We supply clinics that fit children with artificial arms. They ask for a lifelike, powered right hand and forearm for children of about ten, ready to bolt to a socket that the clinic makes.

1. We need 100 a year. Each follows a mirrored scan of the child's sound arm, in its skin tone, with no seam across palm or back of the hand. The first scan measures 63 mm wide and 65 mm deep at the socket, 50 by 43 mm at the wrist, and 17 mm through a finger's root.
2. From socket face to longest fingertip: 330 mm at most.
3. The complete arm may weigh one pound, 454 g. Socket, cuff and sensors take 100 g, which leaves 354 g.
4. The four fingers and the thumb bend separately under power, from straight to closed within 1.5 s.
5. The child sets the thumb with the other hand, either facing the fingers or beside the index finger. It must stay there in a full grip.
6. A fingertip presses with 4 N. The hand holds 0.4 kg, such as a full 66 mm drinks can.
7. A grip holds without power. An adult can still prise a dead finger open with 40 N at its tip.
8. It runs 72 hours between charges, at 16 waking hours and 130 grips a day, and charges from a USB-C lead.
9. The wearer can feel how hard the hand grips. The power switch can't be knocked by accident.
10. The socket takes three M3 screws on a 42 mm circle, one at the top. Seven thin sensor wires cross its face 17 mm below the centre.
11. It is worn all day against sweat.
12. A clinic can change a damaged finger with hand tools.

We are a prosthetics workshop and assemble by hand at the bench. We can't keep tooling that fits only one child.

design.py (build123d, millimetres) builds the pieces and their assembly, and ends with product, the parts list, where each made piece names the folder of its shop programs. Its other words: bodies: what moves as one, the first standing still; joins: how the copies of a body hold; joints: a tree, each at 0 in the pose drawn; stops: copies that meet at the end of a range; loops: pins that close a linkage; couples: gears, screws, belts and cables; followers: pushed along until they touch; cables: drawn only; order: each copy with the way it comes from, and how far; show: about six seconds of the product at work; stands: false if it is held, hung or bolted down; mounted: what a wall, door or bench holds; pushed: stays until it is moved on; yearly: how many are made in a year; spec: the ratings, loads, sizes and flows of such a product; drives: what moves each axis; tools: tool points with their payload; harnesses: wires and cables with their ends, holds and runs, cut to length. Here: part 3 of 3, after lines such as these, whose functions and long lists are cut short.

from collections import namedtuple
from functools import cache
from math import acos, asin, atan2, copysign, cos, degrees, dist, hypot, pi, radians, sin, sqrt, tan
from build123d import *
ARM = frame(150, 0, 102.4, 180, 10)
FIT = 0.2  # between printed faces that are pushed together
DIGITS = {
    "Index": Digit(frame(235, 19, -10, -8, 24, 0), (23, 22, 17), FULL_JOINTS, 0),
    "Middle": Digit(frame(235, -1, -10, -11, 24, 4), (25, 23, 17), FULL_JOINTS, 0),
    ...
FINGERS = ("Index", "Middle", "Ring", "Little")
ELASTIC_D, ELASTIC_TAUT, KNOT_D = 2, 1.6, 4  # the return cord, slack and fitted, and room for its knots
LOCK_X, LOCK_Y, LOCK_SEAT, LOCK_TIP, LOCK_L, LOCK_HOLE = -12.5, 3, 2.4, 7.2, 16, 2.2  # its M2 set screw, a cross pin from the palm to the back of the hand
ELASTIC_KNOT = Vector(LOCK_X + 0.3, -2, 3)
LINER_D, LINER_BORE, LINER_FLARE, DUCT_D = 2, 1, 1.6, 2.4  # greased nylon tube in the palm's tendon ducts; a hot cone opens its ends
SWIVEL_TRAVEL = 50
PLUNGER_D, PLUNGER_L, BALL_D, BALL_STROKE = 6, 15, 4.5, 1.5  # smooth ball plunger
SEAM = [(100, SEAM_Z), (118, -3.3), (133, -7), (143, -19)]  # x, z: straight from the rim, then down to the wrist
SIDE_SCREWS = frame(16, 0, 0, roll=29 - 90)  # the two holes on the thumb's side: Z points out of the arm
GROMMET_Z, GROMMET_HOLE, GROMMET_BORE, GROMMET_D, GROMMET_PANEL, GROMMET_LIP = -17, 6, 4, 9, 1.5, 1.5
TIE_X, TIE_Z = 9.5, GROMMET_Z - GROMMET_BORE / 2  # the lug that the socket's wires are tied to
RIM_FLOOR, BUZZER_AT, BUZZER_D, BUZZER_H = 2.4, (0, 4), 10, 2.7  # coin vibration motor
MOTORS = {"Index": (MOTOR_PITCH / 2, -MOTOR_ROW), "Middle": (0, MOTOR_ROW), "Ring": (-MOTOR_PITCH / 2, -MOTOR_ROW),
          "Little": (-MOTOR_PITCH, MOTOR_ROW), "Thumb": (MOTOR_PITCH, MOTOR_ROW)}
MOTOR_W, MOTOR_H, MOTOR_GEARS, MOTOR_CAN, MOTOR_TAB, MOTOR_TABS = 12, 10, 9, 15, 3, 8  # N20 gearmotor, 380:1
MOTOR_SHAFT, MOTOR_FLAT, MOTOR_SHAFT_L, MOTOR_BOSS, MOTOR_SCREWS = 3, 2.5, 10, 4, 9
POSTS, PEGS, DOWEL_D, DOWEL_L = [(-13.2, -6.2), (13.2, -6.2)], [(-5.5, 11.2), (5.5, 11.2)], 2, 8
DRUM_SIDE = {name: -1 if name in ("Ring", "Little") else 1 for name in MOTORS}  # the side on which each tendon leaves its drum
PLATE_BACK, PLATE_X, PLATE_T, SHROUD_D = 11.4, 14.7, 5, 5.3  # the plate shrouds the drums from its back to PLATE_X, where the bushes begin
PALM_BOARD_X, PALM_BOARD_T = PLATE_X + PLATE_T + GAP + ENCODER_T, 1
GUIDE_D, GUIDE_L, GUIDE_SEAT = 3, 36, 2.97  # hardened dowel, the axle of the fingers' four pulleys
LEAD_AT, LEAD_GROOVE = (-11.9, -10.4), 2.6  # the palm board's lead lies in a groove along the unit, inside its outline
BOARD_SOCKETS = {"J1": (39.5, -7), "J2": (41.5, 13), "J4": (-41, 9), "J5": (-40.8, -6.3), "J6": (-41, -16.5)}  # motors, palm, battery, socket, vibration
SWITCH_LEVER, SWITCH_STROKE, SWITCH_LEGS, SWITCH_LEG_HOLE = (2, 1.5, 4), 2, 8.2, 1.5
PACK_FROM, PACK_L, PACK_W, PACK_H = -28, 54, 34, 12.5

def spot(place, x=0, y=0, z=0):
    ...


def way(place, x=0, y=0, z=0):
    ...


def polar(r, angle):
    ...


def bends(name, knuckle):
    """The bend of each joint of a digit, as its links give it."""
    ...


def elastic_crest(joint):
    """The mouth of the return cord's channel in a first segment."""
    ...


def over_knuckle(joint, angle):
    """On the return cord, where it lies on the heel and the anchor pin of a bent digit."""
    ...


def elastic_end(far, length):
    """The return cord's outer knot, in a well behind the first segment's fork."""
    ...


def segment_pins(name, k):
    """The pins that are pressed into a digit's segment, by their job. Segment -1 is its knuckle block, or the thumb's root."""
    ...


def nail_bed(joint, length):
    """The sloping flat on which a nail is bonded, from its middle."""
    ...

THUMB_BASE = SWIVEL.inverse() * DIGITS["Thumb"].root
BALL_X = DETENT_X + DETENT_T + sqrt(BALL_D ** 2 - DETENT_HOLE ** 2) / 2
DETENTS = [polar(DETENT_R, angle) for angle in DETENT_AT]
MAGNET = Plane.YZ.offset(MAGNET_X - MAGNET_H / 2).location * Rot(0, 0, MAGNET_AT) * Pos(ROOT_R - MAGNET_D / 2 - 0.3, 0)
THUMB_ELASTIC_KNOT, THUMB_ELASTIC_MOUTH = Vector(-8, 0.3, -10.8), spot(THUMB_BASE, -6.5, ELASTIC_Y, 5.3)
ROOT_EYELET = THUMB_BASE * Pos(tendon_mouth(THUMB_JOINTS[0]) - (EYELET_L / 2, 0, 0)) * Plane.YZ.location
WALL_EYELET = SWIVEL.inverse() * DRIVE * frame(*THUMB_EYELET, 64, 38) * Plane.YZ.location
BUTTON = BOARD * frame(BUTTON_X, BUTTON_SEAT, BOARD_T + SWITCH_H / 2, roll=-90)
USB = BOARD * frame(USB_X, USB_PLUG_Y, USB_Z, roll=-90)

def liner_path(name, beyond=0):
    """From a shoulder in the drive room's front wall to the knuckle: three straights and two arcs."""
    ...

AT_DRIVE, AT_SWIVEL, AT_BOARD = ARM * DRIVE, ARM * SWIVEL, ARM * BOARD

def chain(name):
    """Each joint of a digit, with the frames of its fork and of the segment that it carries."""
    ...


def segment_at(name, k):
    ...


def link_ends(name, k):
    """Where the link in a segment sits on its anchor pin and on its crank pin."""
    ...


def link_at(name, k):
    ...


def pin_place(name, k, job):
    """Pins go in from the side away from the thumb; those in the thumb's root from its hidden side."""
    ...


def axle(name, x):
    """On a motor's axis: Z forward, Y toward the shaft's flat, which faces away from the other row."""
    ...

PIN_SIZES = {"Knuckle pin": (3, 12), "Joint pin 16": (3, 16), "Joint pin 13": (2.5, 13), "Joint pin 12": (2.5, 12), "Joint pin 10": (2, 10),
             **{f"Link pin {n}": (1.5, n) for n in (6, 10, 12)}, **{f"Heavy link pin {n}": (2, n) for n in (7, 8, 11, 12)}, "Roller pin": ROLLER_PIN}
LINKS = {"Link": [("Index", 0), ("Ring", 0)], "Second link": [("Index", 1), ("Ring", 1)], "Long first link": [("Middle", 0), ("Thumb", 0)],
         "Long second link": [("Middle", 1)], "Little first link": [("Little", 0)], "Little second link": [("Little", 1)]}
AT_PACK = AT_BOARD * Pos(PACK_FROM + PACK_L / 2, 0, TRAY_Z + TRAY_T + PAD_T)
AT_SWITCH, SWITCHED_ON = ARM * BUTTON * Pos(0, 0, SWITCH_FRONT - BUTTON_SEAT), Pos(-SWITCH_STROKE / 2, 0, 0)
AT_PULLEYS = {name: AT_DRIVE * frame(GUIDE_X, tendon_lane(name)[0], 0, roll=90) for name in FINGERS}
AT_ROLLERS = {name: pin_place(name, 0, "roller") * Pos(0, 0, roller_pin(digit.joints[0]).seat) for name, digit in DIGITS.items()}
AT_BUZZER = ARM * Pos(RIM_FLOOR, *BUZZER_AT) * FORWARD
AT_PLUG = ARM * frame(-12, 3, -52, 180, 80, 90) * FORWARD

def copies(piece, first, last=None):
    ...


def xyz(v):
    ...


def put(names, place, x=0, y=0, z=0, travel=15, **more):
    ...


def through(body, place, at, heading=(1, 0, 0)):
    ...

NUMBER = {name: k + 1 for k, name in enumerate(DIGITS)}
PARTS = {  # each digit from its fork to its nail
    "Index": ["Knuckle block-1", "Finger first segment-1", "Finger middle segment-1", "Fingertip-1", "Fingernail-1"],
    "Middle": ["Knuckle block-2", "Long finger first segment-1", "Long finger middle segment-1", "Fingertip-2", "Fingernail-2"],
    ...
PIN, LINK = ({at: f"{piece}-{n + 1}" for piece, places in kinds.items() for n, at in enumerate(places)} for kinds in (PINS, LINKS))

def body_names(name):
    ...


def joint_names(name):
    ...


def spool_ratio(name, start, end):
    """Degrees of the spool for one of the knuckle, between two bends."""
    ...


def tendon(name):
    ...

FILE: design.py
def elastic(name):
    (near, far), bodies, fork, first = DIGITS[name].joints[:2], body_names(name), segment_at(name, -1), segment_at(name, 0)
    start, meets = (spot(THUMB_BASE.inverse(), *at) for at in (THUMB_ELASTIC_KNOT, THUMB_ELASTIC_MOUTH)) if name == "Thumb" else (ELASTIC_KNOT, over_knuckle(near, 105))
    end, leaves = elastic_end(far, DIGITS[name].lengths[0]), elastic_crest(near)
    points = [through(bodies[0], fork, at, meets - start) for at in (start, meets)]
    points += [through(bodies[1], first, at, end - leaves) for at in (leaves, end)]
    # Rubber cord of 70 Shore A, knotted half stretched: 3.6 N when the digit is straight, over four times what its weight asks. The links open the other joints
    return {"d": ELASTIC_TAUT, "finish": "#c9a98c rubber", "through": points}


def pinning(name, k, *jobs):
    return [put(PIN[name, k, job], pin_place(name, k, job), z=1, travel=20) for job in jobs if job in segment_pins(name, k)]


def locking(name):
    """A block's set screw goes in from the palm's side. The little finger's comes in sideways first, past its fingertip."""
    moves = [(0, 0, -LOCK_L - 3), (0, -25, 0)][:2 if name == "Little" else 1]
    return {"put": [f"Knuckle set screw-{NUMBER[name]}"], "path": [xyz(spot(segment_at(name, -1), *move) - segment_at(name, -1).position) for move in moves]}


def digit_group(name):
    """A digit is pinned together from its tip: each segment is slid over the link that the one before has left standing out."""
    parts, last = PARTS[name], len(DIGITS[name].joints) - 1
    steps = [{"put": [parts[-2]]}, put(parts[-1], segment_at(name, last) * nail_bed(DIGITS[name].joints[-1], DIGITS[name].lengths[-1]).location, z=1, travel=5)]
    for k in reversed(range(last)):
        steps += [put(LINK[name, k], link_at(name, k), x=-1), *pinning(name, k + 1, "crank"),
                  put(parts[k + 1], link_at(name, k), x=-1, travel=40), *pinning(name, k, "joint", "anchor")]
    steps += [put(f"Tendon roller-{NUMBER[name]}", segment_at(name, 0), z=-1, travel=6), *pinning(name, 0, "roller"),
              put(parts[0], segment_at(name, 0), x=-1, travel=25), *pinning(name, -1, "joint", "anchor")]
    if name == "Thumb":
        plungers = [put([f"Detent plunger-{n}", f"Detent ball-{n}"], AT_SWIVEL, x=-1, travel=20) for n in (1, 2)]
        steps[-3:-2] = [{"group": "thumb root", "steps": [{"put": parts[:1]}, *plungers, put("Thumb magnet-1", AT_SWIVEL * MAGNET, x=1),
                                                          put("Eyelet-2", AT_SWIVEL * ROOT_EYELET, z=1, travel=25)]},
                        put("@thumb root", segment_at(name, 0), x=-1, travel=25)]
        steps.append(put("Detent plate-1", AT_SWIVEL, x=-1))  # greased, and laid on the balls
    else:
        steps.append(put(f"Knuckle insert-{NUMBER[name]}", segment_at(name, -1), z=1))
    return {"group": name.lower(), "steps": steps}


SKIN, NAIL = "#c9a98c plastic", "#d3b19b plastic"
PRINTED = ["Shell", "Forearm cover", "End rim", "Knuckle block", "Little knuckle block", "Finger first segment", "Finger middle segment",
           "Long finger first segment", "Long finger middle segment", "Little finger first segment", "Little finger middle segment", "Fingertip",
           "Little fingertip", "Thumb root", "Thumb first segment", "Thumb tip", "Pivot cap", "Power button"]
MADE = {**{piece: ("PA12", SKIN) for piece in PRINTED}, **{piece: ("PA12", NAIL) for piece in ("Fingernail", "Little fingernail", "Thumbnail")},
        **{piece: ("PA12", "dark grey plastic") for piece in ("Motor carrier", "Bush plate", "Battery tray")},
        **{piece: ("brass C360", "brass") for piece in ("Spool", "Spool hub", "Tendon pulley", "Tendon roller")}, "Swivel shaft": ("stainless steel 303", "stainless steel"),
        **{piece: ("phosphor bronze", "bronze") for piece in LINKS}, "Detent plate": ("stainless spring steel 301", "stainless steel"),
        "Battery pad": ("foam", "black foam"), "Palm board": ("FR4", "green plastic"), "Forearm board": ("FR4", "green plastic")}
GEARMOTOR = "micro metal gear motor N20, high power, 6 V, steel gears 380:1 for 0.25 N m at most, 84 rpm, 0.125 N m rated, 0.54 N m and 1.6 A at stall"
SWITCH = "right-angle slide switch OS102011MA1Q, two latching positions, 12 V 0.1 A"
PLUNGER = "ball plunger, smooth body 6 x 15, ball 4.5, stroke 1.5, heavy spring, 36 to 60 N, stainless"
MOTOR_RATED, MOTOR_PEAK, MOTOR_RPM = 0.125, 0.18, 80  # N m; the peak is that at the bridges' limit of 0.6 A, the speed that of a digit closing freely
TENDON_YIELD = 0.69  # bush 0.93, pulley 0.93, liner 0.85 at the worst, the digit's roller and pins 0.94
PIECES = {
    **{piece: {"folder": piece.lower().replace(" ", "_"), "material": material, "finish": finish} for piece, (material, finish) in MADE.items()},
    **{piece: {"bought": f"hinge pin {d} x {length}, one end knurled, hardened stainless", "material": "stainless steel 420, hardened", "finish": "stainless steel",
               "grams": round(0.0061 * d * d * length, 2)} for piece, (d, length) in PIN_SIZES.items()},
    **{piece: {"bought": f"hardened dowel pin {d} m6 x {length}, steel, ISO 8734", "material": "hardened steel, 60 HRC", "finish": "steel",
               "grams": round(0.0061 * d * d * length, 2)} for piece, d, length in (("Guide pin", GUIDE_D, GUIDE_L), ("Dowel", DOWEL_D, DOWEL_L))},
    **{f"{name} liner": {"bought": f"nylon PA12 tube {LINER_D} x {LINER_BORE}, cut to {liner_path(name).length:.0f}", "material": "PA12", "finish": "white plastic",
                         "grams": round(0.0024 * liner_path(name).length, 2), "flexible": True} for name in FINGERS},
    "Eyelet": {"bought": "ceramic thread eyelet 4 x 1.2 x 3, bore rounded to R2.2, polished", "material": "alumina", "finish": "white plastic", "grams": 0.12},
    "Clutch ring": {"bought": "tolerance ring 6 x 7 x 4, torque-limiting type, slips at 0.22 N m", "material": "stainless spring steel 301", "finish": "stainless steel",
                    "grams": 0.1, "flexible": True},
    "Detent plunger": {"bought": PLUNGER, "material": "stainless steel", "finish": "stainless steel", "grams": 1.8},
    "Detent ball": {"bought": PLUNGER, "material": "stainless steel 420, hardened", "finish": "chrome", "grams": 0.37},
    "Port plug": {"bought": "silicone blanking plug for a 13.4 x 7.4 opening", "material": "silicone", "finish": "#c9a98c rubber", "grams": 0.2, "flexible": True},
    "Thumb magnet": {"bought": "MAGNET 6x3"},
    "Spool magnet": {"bought": "MAGNET 2x2"},  # magnetised across its diameter
    # These two, and the swivel shaft, go in with medium thread lock
    "Knuckle set screw": {"bought": "ISO4026 M2x16"}, "Motor screw": {"bought": "ISO4762 M1.6x3"},
    "Side screw": {"bought": "ISO4762 M1.6x5", "finish": "blackened steel"}, "Screw": {"bought": "ISO4762 M2x6"}, "Drive screw": {"bought": "ISO4762 M2x16"},
    "Rim screw": {"bought": "ISO4762 M3x8"}, "Rim insert": {"bought": "INSERT M3x5.7"},
    "Knuckle insert": {"bought": "INSERT M2x4"}, "Side insert": {"bought": "INSERT M1.6x3"}, "Insert": {"bought": "INSERT M2x4"},
    "Socket insert": {"bought": "INSERT M3x4"}, "Shaft insert": {"bought": "INSERT M4x4"},
    "Gearmotor": {"bought": GEARMOTOR, "material": "steel", "finish": "zinc steel", "grams": 8.5,
                  "threads": [{"male": False, "d": 1.6, "pitch": 0.35, "from": [x, 0, 0], "to": [x, 0, -1.5]} for x in (-MOTOR_SCREWS / 2, MOTOR_SCREWS / 2)]},
    "Gearmotor shaft": {"bought": GEARMOTOR, "material": "steel", "finish": "steel", "grams": 1.5},
    "Spool bush": {"bought": "sintered bronze bush 3 x 5 x 4", "material": "sintered bronze SINT-A50, oil-soaked", "finish": "bronze", "grams": 0.33},
    "Power switch": {"bought": SWITCH, "material": "plastic", "finish": "steel", "grams": 0.4},
    "Power switch lever": {"bought": SWITCH, "material": "plastic", "finish": "black plastic", "grams": 0.02},
    "Battery": {"bought": "lithium polymer battery pack 2S of 603450 cells, 7.4 V, 1.2 Ah, 5 A, with protection, balancer and thermistor, 54 x 34 x 12.5",
                "material": "cells in shrink sleeve", "finish": "blue plastic", "grams": 48},
    "Vibration motor": {"bought": "coin vibration motor 10 x 2.7, 3 V, 80 mA, with leads", "material": "steel", "finish": "steel", "grams": 1},
    "Grommet": {"bought": "rubber grommet for a 6 mm hole, 6 x 4, 1.5 mm panel", "material": "rubber", "finish": "black rubber", "grams": 0.23, "flexible": True},
    "Sensor plug": {"bought": "JST XH plug housing, 3 ways", "material": "nylon", "finish": "white plastic", "grams": 0.3},
}

BODIES = {"arm": [], "thumb root": ["Thumb root-1", *copies("Detent plunger", 1, 2), "Thumb magnet-1", "Eyelet-2"],
          **{f"detent ball {n}": [f"Detent ball-{n}"] for n in (1, 2)}, "button": ["Power button-1"], "switch lever": ["Power switch lever-1"]}
JOINS = [
    ["Pivot cap-1", "Shell-1", "glue"],  # a dab of silicone, which peels; the nails go on with nail glue, which soaks off
    *([copy, "Thumb root-1", "glue"] for copy in [*copies("Detent plunger", 1, 2), "Thumb magnet-1"]), *([f"{name} liner-1", "Shell-1", "glue"] for name in FINGERS),
    ["Eyelet-1", "Shell-1", "glue"], ["Eyelet-2", "Thumb root-1", "glue"], ["Port plug-1", "Shell-1", "press"],
    *([copy, "Motor carrier-1", "press"] for copy in copies("Dowel", 1, 2)),
    *([f"Clutch ring-{n}", f"{piece}-{n}", "press"] for n in NUMBER.values() for piece in ("Spool hub", "Spool")),
    ["Guide pin-1", "Bush plate-1", "press"],
    ["Battery pad-1", "Battery tray-1", "glue"], ["Battery-1", "Battery pad-1", "glue"],  # the pad is double-sided tape
    ["Vibration motor-1", "End rim-1", "glue"], ["Grommet-1", "End rim-1", "snap"], ["Power switch-1", "Forearm board-1", "solder"],
    *([copy, "Bush plate-1", "press"] for copy in copies("Spool bush", 1, 5)), *([f"Spool magnet-{n}", f"Spool-{n}", "glue"] for n in NUMBER.values()),
    # All inserts are melted in with a hot tip rather than pressed cold, and are drawn at their holes' size, without the knurl that stands out of it
    ["Shaft insert-1", "Shell-1", "press"],
    *([copy, "Motor carrier-1", "press"] for copy in copies("Insert", 1, 4)), *([copy, "Shell-1", "press"] for copy in copies("Insert", 5, 8) + copies("Rim insert", 1, 4)),
    *([copy, "Forearm cover-1", "press"] for copy in copies("Rim insert", 5, 6)), *([f"Knuckle insert-{NUMBER[name]}", PARTS[name][0], "press"] for name in FINGERS),
    *([copy, "End rim-1", "press"] for copy in copies("Side insert", 1, 2) + copies("Socket insert", 1, 3)),
]
JOINTS = [
    # Swivelling aside draws 4.6 mm of the thumb's tendon, which its motor pays out as soon as the Hall sensor's next reading shows it; no couple says so
    {"name": "thumb swivel", "type": "hinge", "on": "arm", "moves": "thumb root", "at": xyz(spot(AT_SWIVEL)), "axis": xyz(way(AT_SWIVEL, x=1)),
     "range": [0, SWIVEL_TRAVEL], "holds_by": ["Detent ball-1", "Detent plate-1"]},
    *({"name": f"detent {n}", "type": "slide", "on": "thumb root", "moves": f"detent ball {n}", "at": xyz(spot(AT_SWIVEL, BALL_X, *at)), "axis": xyz(way(AT_SWIVEL, x=1)),
       "range": [0, BALL_STROKE]} for n, at in enumerate(DETENTS, 1)),
    {"name": "power button", "type": "slide", "on": "arm", "moves": "button", "at": xyz(spot(ARM * BUTTON)), "axis": xyz(way(AT_SWITCH, x=1)),
     "range": [-FIT, SWITCH_STROKE + FIT]},
    {"name": "power switch", "type": "slide", "on": "arm", "moves": "switch lever", "at": xyz(spot(AT_SWITCH)), "axis": xyz(way(AT_SWITCH, x=1)), "range": [0, SWITCH_STROKE],
     "holds_by": ["Power switch-1", "Power switch lever-1"]},
]

STOPS = [{"joint": "thumb swivel", "at": at, "between": ["Thumb root-1", "Shell-1"]} for at in (0, SWIVEL_TRAVEL)]
STOPS += [{"joint": "power button", "at": at, "between": ["Power button-1", "Shell-1"]} for at in (-FIT, SWITCH_STROKE + FIT)]
STOPS += [{"joint": "power switch", "at": at, "between": ["Power switch lever-1", "Power switch-1"]} for at in (0, SWITCH_STROKE)]
LOOPS, COUPLES, DRIVES = [], [], []
for name, digit in DIGITS.items():
    n, parts, bodies, joints, spool_body = NUMBER[name], PARTS[name], body_names(name), joint_names(name), f"{name.lower()} spool"
    travel, across_digit = digit.joints[0].travel, xyz(way(segment_at(name, 0), y=1))
    for k, ((joint, fork, _), shown, shut) in enumerate(zip(chain(name), bends(name, digit.bend), bends(name, travel))):
        BODIES[bodies[k + 1]] = [parts[k + 1]]
        JOINTS.append({"name": joints[k], "type": "hinge", "on": bodies[k], "moves": bodies[k + 1], "at": xyz(spot(fork)), "axis": across_digit,
                       "range": [round(-shown, 2), round(shut - shown, 2)]})
        STOPS.append({"joint": joints[k], "at": JOINTS[-1]["range"][0], "between": [parts[k + 1], parts[k]]})
    for k in range(-1, len(digit.joints)):
        BODIES[bodies[k + 1]] += [PIN[name, k, job] for job in segment_pins(name, k)]
        JOINS += [[PIN[name, k, job], parts[k + 1], "press"] for job in segment_pins(name, k)]
    for k in range(len(digit.joints) - 1):
        link_body, (anchor, crank) = f"{bodies[k + 1]} link", link_ends(name, k)
        BODIES[link_body] = [LINK[name, k]]
        JOINTS.append({"name": link_body, "type": "hinge", "on": bodies[k], "moves": link_body, "at": xyz(anchor), "axis": across_digit})
        LOOPS.append({"between": [link_body, bodies[k + 2]], "at": xyz(crank), "axis": across_digit})
    BODIES[bodies[-1]].append(parts[-1])
    JOINS.append([parts[-1], parts[-2], "glue"])
    BODIES[spool_body] = [f"{piece}-{n}" for piece in ("Spool", "Clutch ring", "Spool hub", "Gearmotor shaft", "Spool magnet")]
    JOINTS.append({"name": spool_body, "type": "hinge", "on": "arm", "moves": spool_body, "at": xyz(spot(axle(name, PLATE_X))),
                   "axis": xyz(way(AT_DRIVE, x=DRUM_SIDE[name] * MOTORS[name][1]))})
    COUPLES.append({"follows": spool_body, "drive": joints[0], "ratio": round(spool_ratio(name, 0, travel), 2), "cable": True})
    gain = TENDON_YIELD * min(spool_ratio(name, bend, bend + 1) for bend in range(0, travel - 10, 5))
    DRIVES.append({"joint": joints[0], "by": [f"Gearmotor-{n}", f"Gearmotor shaft-{n}"], "rated": round(MOTOR_RATED * gain, 2), "peak": round(MOTOR_PEAK * gain, 2),
                   "speed": round(6 * MOTOR_RPM / spool_ratio(name, 0, travel))})
for idler, places in (("pulley", AT_PULLEYS), ("roller", AT_ROLLERS)):
    for name, at in places.items():
        body = f"{name.lower()} {idler}"
        BODIES[body] = [f"Tendon {idler}-{NUMBER[name]}"]
        JOINTS.append({"name": body, "type": "hinge", "on": body_names(name)[1] if idler == "roller" else "arm", "moves": body, "at": xyz(spot(at)), "axis": xyz(way(at, z=1))})

# The drive unit's way out: it is straightened as it leaves its rails, then goes through the wrist and the cover's opening
DRIVE_TIP = {"at": xyz(spot(AT_DRIVE, -13, -48, -115)), "axis": xyz(way(AT_DRIVE, 0, -12, 5)), "angle": 9}
DRIVE_WAY_OUT = [(-5, 4.2, 2.2), (-27, 0, -0.6), (-10.5, 1.3, -7.7), (0, 0, -55)]
# The cover is let down at its rear, until its tabs leave their ribs, and then drawn back off its tongue
COVER_TIP = {"at": xyz(spot(ARM, SEAM[-1][0], 0, -4)), "axis": xyz(way(ARM, y=-1)), "angle": 2.5}
COVER_WAY_OUT = [(-4.5, -0.3, 0.6), (0, 0, -35)]
# The cords have no steps of their own. Each tendon is knotted into its spool, and its other end is left plain and 300 long. Five leaders, pushed back from the
# knuckles and the eyelet and out of the cover's opening, draw these ends through, and the ends draw the drive unit home. Each end is threaded through its digit and
# spliced into an eye outside it; the eye is tucked into its slit and the tendon pin pressed through it, before the next finger is in the way.
# The return cords go in as each digit is pinned
ORDER = [
    {"put": ["Shell-1"]},
    put(copies("Insert", 5, 8), AT_BOARD, z=1), put(copies("Rim insert", 1, 4), ARM, x=-1), put("Shaft insert-1", AT_SWIVEL, x=-1, travel=22),
    *({"put": [f"{name} liner-1"], "in_place": "threaded"} for name in FINGERS), put("Eyelet-1", AT_SWIVEL * WALL_EYELET, z=1, travel=35),
    {"group": "drive unit", "steps": [
        {"put": ["Motor carrier-1"]}, put(copies("Insert", 1, 2), AT_DRIVE, x=1), put(copies("Insert", 3, 4), AT_DRIVE, z=-1), put(copies("Dowel", 1, 2), AT_DRIVE, x=1),
        *({"put": [f"Gearmotor-{n}", f"Gearmotor shaft-{n}"], "path": [xyz(way(AT_DRIVE, x=-1) * 10.5), xyz(way(axle(name, 0), y=1) * 20)]} for name, n in NUMBER.items()),
        put(copies("Motor screw", 1, 10), AT_DRIVE, x=1),
        *(step for n in NUMBER.values() for step in (
            {"group": f"spool {n}", "steps": [{"put": [f"Spool hub-{n}"]}, *(put(f"{piece}-{n}", AT_DRIVE, x=1) for piece in ("Clutch ring", "Spool", "Spool magnet"))]},
            put(f"@spool {n}", AT_DRIVE, x=1))),
        {"group": "bush plate", "steps": [{"put": ["Bush plate-1"]}, put(copies("Spool bush", 1, 5), AT_DRIVE, x=-1), put(copies("Tendon pulley", 1, 4), AT_DRIVE, x=1),
                                          put("Guide pin-1", AT_DRIVE, y=1, travel=40)]},
        put("@bush plate", AT_DRIVE, x=1),
        put("Palm board-1", AT_DRIVE, x=1), put(copies("Drive screw", 1, 2), AT_DRIVE, x=1)]},
    {"put": ["@drive unit"], "turn": DRIVE_TIP, "path": [xyz(spot(ARM, *move) - ARM.position) for move in DRIVE_WAY_OUT]},
    digit_group("Thumb"), put("@thumb", AT_SWIVEL, 0, *polar(1, -20), travel=35),
    put("Swivel shaft-1", AT_SWIVEL, x=-1, travel=52), put("Pivot cap-1", AT_SWIVEL, x=-1, travel=22), *pinning("Thumb", 1, "tendon"),
    *(step for name in FINGERS for step in (digit_group(name), put("@" + name.lower(), ARM * DIGITS[name].root, x=1, travel=28), locking(name), *pinning(name, 1, "tendon"))),
    {"put": ["Power button-1"], "path": [xyz(way(ARM * BUTTON, z=-1) * 8), xyz(way(AT_BOARD, z=1) * 20)]},
    {"group": "forearm board", "steps": [{"put": ["Forearm board-1"]}, put(["Power switch-1", "Power switch lever-1"], AT_BOARD, z=1)]},
    put("@forearm board", AT_BOARD, z=1, travel=40),
    put("Battery tray-1", AT_BOARD, z=1, travel=40), put(copies("Screw", 3, 6), AT_BOARD, z=1, travel=25), put(copies("Screw", 1, 2), AT_DRIVE, z=-1, travel=25),
    put("Battery pad-1", AT_BOARD, z=1), put("Battery-1", AT_BOARD, z=1),
    {"group": "cover", "steps": [{"put": ["Forearm cover-1"]}, put(copies("Rim insert", 5, 6), ARM, x=-1)]},
    {"put": ["@cover"], "turn": COVER_TIP, "path": [xyz(spot(ARM, *move) - ARM.position) for move in COVER_WAY_OUT]},
    {"group": "rim", "steps": [{"put": ["End rim-1"]}, put(copies("Side insert", 1, 2), ARM * SIDE_SCREWS, z=1), put(copies("Socket insert", 1, 3), ARM, x=1),
                               put("Vibration motor-1", ARM, x=1), put("Grommet-1", ARM, x=-1)]},
    put("@rim", ARM, x=-1, travel=25), put(copies("Rim screw", 1, 6), ARM, x=-1), put(copies("Side screw", 1, 2), ARM * SIDE_SCREWS, z=1),
    put("Port plug-1", ARM * USB, z=1), put("Sensor plug-1", AT_PLUG, z=1),
]


def grip(seconds, swivel=0, **knuckles):
    move = {joint_names(name)[0]: knuckles.get(name.lower(), 0) - digit.bend for name, digit in DIGITS.items()}
    return {"move": {**move, "thumb swivel": swivel}, "seconds": seconds}


SHOW = [
    grip(0.8, index=37, middle=46, ring=52, little=62, thumb=30),  # tripod pinch
    grip(1.1),  # open
    grip(0.6, SWIVEL_TRAVEL),  # the wearer clicks the thumb aside
    grip(1.1, SWIVEL_TRAVEL, ring=40, little=68),
    grip(1.2, SWIVEL_TRAVEL, middle=68, ring=68, little=68),  # point
    grip(1, SWIVEL_TRAVEL, index=54, middle=68, ring=68, little=68, thumb=46),  # key grip
    grip(1.2, SWIVEL_TRAVEL),
    grip(1.1, **{name.lower(): digit.bend for name, digit in DIGITS.items()}),
]


# ---------------------------------------------------------------- wiring
MOTOR_ORDER = ("Thumb", "Index", "Middle", "Ring", "Little")
MOTOR_NETS = [f"{name.upper()}_{pole}" for name in MOTOR_ORDER for pole in "AB"]
PALM_NETS = ["+3V3_PALM", "POS_LITTLE", "POS_MIDDLE", "POS_THUMB", "SWIVEL", "POS_INDEX", "POS_RING", "GND"]
BATTERY_NETS = ["+BATT", "+BATT", "NTC", "GND", "GND"]
SOCKET_NETS = ["+3V3", "MUSCLE", "GND", "SCL", "SDA", "+3V3", "GND"]


def points(place, *coordinates):
    return [xyz(spot(place, *at)) for at in coordinates]


def socket(ref, **more):
    return {"board": "Forearm board-1", "ref": ref, **more}


def wire_end(by, place, at, out, row, **more):
    return {"by": by, "at": xyz(spot(place, *at)), "out": xyz(way(place, *out)), "row": xyz(way(place, *row)), **more}


def hold(place, at, along, **more):
    return {"at": xyz(spot(place, *at)), "along": xyz(way(place, *along)), **more}


def wires(nets, ends, size, colours, amps):
    return [[net, f"board.{n + 1}", end, f"{size} {colour}", amps] for n, (net, end, colour) in enumerate(zip(nets, ends, colours.split()))]


def pins_of(end, count):
    return [f"{end}.{n + 1}" for n in range(count)]


# For each motor: free length from the breakout, the way its pair leaves the tabs, and where it passes the carrier's tail
MOTOR_LEADS = {"Thumb": (39, (-1, 0, 0), (-42, 9.5, 4)), "Index": (37, (-1, 0.8, 0.4), (-42, 9, -3)), "Middle": (37, (-1, 0, 0), (-44, 2, 4.5)),
               "Ring": (40, (-1, -0.8, 0.4), (-45, -7, -2.5)), "Little": (41, (-1, 0, 0), (-44, -4.5, 3.5))}
TABS_X = -MOTOR_GEARS - MOTOR_CAN - MOTOR_TAB
HARNESSES = [
    {"name": "Motors", "after": "@drive unit",
     "ends": {"board": socket("J1", after="@forearm board"),
              **{name: wire_end("solder", AT_DRIVE, (TABS_X, *MOTORS[name]), out, (0, 0, 1), pitch=MOTOR_TABS, on=f"Gearmotor-{NUMBER[name]}", after="Drive screw-1")
                 for name, (_, out, _) in MOTOR_LEADS.items()}},
     "holds": {"fan": hold(AT_BOARD, (54, -6.5, 3), (1, 0.1, -0.3))},
     "runs": [["board", 8, "fan"], *(["fan", length, *points(AT_DRIVE, by), name] for name, (length, _, by) in MOTOR_LEADS.items())],
     "wires": wires(MOTOR_NETS, [pin for name in MOTOR_ORDER for pin in pins_of(name, 2)], "AWG28", "red black " * 5, 0.5)},
    {"name": "Palm", "after": "@drive unit",
     "ends": {"board": socket("J2", after="@forearm board"), "palm": {"board": "Palm board-1", "ref": "J1", "after": "Drive screw-1"}},
     "holds": {"groove": hold(AT_DRIVE, (PLATE_X, *LEAD_AT), (-1, 0, 0), by="glue", on="Bush plate-1", after="Drive screw-1"),
               "tape": hold(AT_DRIVE, (-20, LEAD_AT[0], -6), (-1, 0, 0), by="tape", on=f"Gearmotor-{NUMBER['Ring']}", after="Drive screw-1")},
     "runs": [{"via": ["palm", 16, *points(AT_DRIVE, (PALM_BOARD_X, *LEAD_AT)), "groove", 36, *points(AT_DRIVE, (0, *LEAD_AT)), "tape"], "dressed": True},
              ["tape", 48, "board"]],
     "wires": wires(PALM_NETS, pins_of("palm", 8), "AWG32", "red white yellow green blue orange grey black", 0.04)},
    {"name": "Battery", "after": "Battery-1",
     "ends": {"board": socket("J4"), "pack": wire_end("lead", AT_PACK, (-PACK_L / 2, BOARD_SOCKETS["J4"][1], 8), (-1, 0, 0), (0, 1, 0), pitch=1.5, on="Battery-1")},
     "runs": [["pack", 20, "board"]],
     "wires": wires(BATTERY_NETS, pins_of("pack", 5), "AWG24 silicone", "red red yellow black black", 1.4)},
    {"name": "Vibration", "after": "Battery-1",
     "ends": {"board": socket("J6"), "motor": wire_end("lead", AT_BUZZER, (-BUZZER_D / 2, 0, 1.8), (-1, 0, 0.5), (0, 1, 0), pitch=1, on="Vibration motor-1")},
     "runs": [["board", 62, *points(ARM, (13, 10, -10), (10, -8, -11), (7, -16, 0)), "motor"]],
     "wires": wires(["BUZZ_A", "BUZZ_B"], pins_of("motor", 2), "AWG32", "red blue", 0.08)},
    {"name": "Socket", "after": "Battery-1",
     "ends": {"board": socket("J5", fitted_in_place=True),
              "plug": wire_end("JST XH 3", AT_PLUG, (0, 0, 0), (0, 0, -1), (1, 0, 0), drawn="Sensor plug-1", fitted_in_place=True),
              "cuff": wire_end("open", ARM, (-65, 0, -58), (1, 0, 0.55), (0, 1, 0), pitch=1.2)},
     "holds": {"tie": hold(ARM, (TIE_X, 0, GROMMET_Z), (-1, 0, 0), tie="End rim-1", after="@rim"),
               "grommet": hold(ARM, (GROMMET_PANEL / 2, 0, GROMMET_Z), (-1, 0, 0), by="Grommet-1", after="@rim"),
               "sleeve start": hold(ARM, (-13, 0, -24), (-1, 0, -0.7)), "sleeve end": hold(ARM, (-39, 0, -42), (-1, 0, -0.65))},
     "runs": [["board", 45, *points(ARM, (17, 12, -12), (22, 10, -19)), "tie", 9, "grommet"],  # with a loop that lets the rim come off
              ["grommet", 41, *points(ARM, (-6.5, 1, -28)), "plug"],
              {"via": ["grommet", 16, "sleeve start"], "dressed": True}, {"via": ["sleeve start", 32, "sleeve end"], "cover": "white sleeve", "dressed": True},
              {"via": ["sleeve end", 31, "cuff"], "cover": "twisted", "dressed": True}],
     "wires": wires(SOCKET_NETS, pins_of("plug", 3) + pins_of("cuff", 4), "AWG28 silicone", "blue blue blue white white red blue", 0.05)},
]
product = {
    "name": "Lifelike prosthetic robot hand and forearm",
    "yearly": 100,
    "pieces": PIECES, "bodies": BODIES, "joins": JOINS, "joints": JOINTS, "stops": STOPS, "loops": LOOPS, "couples": COUPLES, "drives": DRIVES,
    "followers": [*({"joint": f"detent {n}", "between": [f"Detent ball-{n}", "Detent plate-1"], "toward": -1} for n in (1, 2)),
                  {"joint": "power switch", "between": ["Power switch lever-1", "Power button-1"], "pushed": True}],
    "tools": [{"on": "Fingertip-1", "at": xyz(spot(segment_at("Index", 2), 11, 0, -5)), "payload_kg": 0.4}],
    # Rails. VBUS: 5 V, 1 A from the USB-C socket to the charger U5. +BATT: 7.4 V from the pack (lead "Battery"); behind the 5 A fuse F1 it is PACK, which U5 charges.
    #   VM: 3.2 A at most, from PACK through Q2. +3V3: 80 mA at most from U6 on VM, for the controller U1, the multiplexer U7 and the socket;
    #   +3V3_PALM: 40 mA of it, ramped up by Q1 while the hand moves, and at rest for 3 ms ten times a second.
    # Gearmotors 1 to 5: bridges U2 A and B, U3 A and B, U4 A, each pulsed to 6 V and held to 0.6 A by its shunt, which U1 reads as grip force (harness "Motors").
    # Vibration motor: bridge U4 B, pulsed to 3 V (lead "Vibration"). There are no brakes.
    # The palm board's five spool encoders and its Hall sensor for the swivel: analogue inputs of U1 (lead "Palm").
    #   U1 counts each spool's turns; after switching on, and after a slip, it finds them again by closing the digit to a low current limit.
    # Muscle sensors: I2C and one analogue input (harness "Socket").
    # Power switch: soldered to the forearm board; it stays where it is slid, and through Q2 cuts drives, controller and sensors off the pack.
    "cables": [cord(name) for name in DIGITS for cord in (tendon, elastic)],  # tendons and return cords
    "harnesses": HARNESSES,
    "order": ORDER, "show": SHOW,
    "stands": False, "mounted": ["End rim-1"],  # on the wearer's socket
    "spec": {"grams": 354,
             "volts": 7.4, "run_hours": 72, "watts": 0.1,
             "loads": [{"on": "Fingertip-1", "newtons": 4, "way": xyz(way(segment_at("Index", 2), z=1))}]},
}
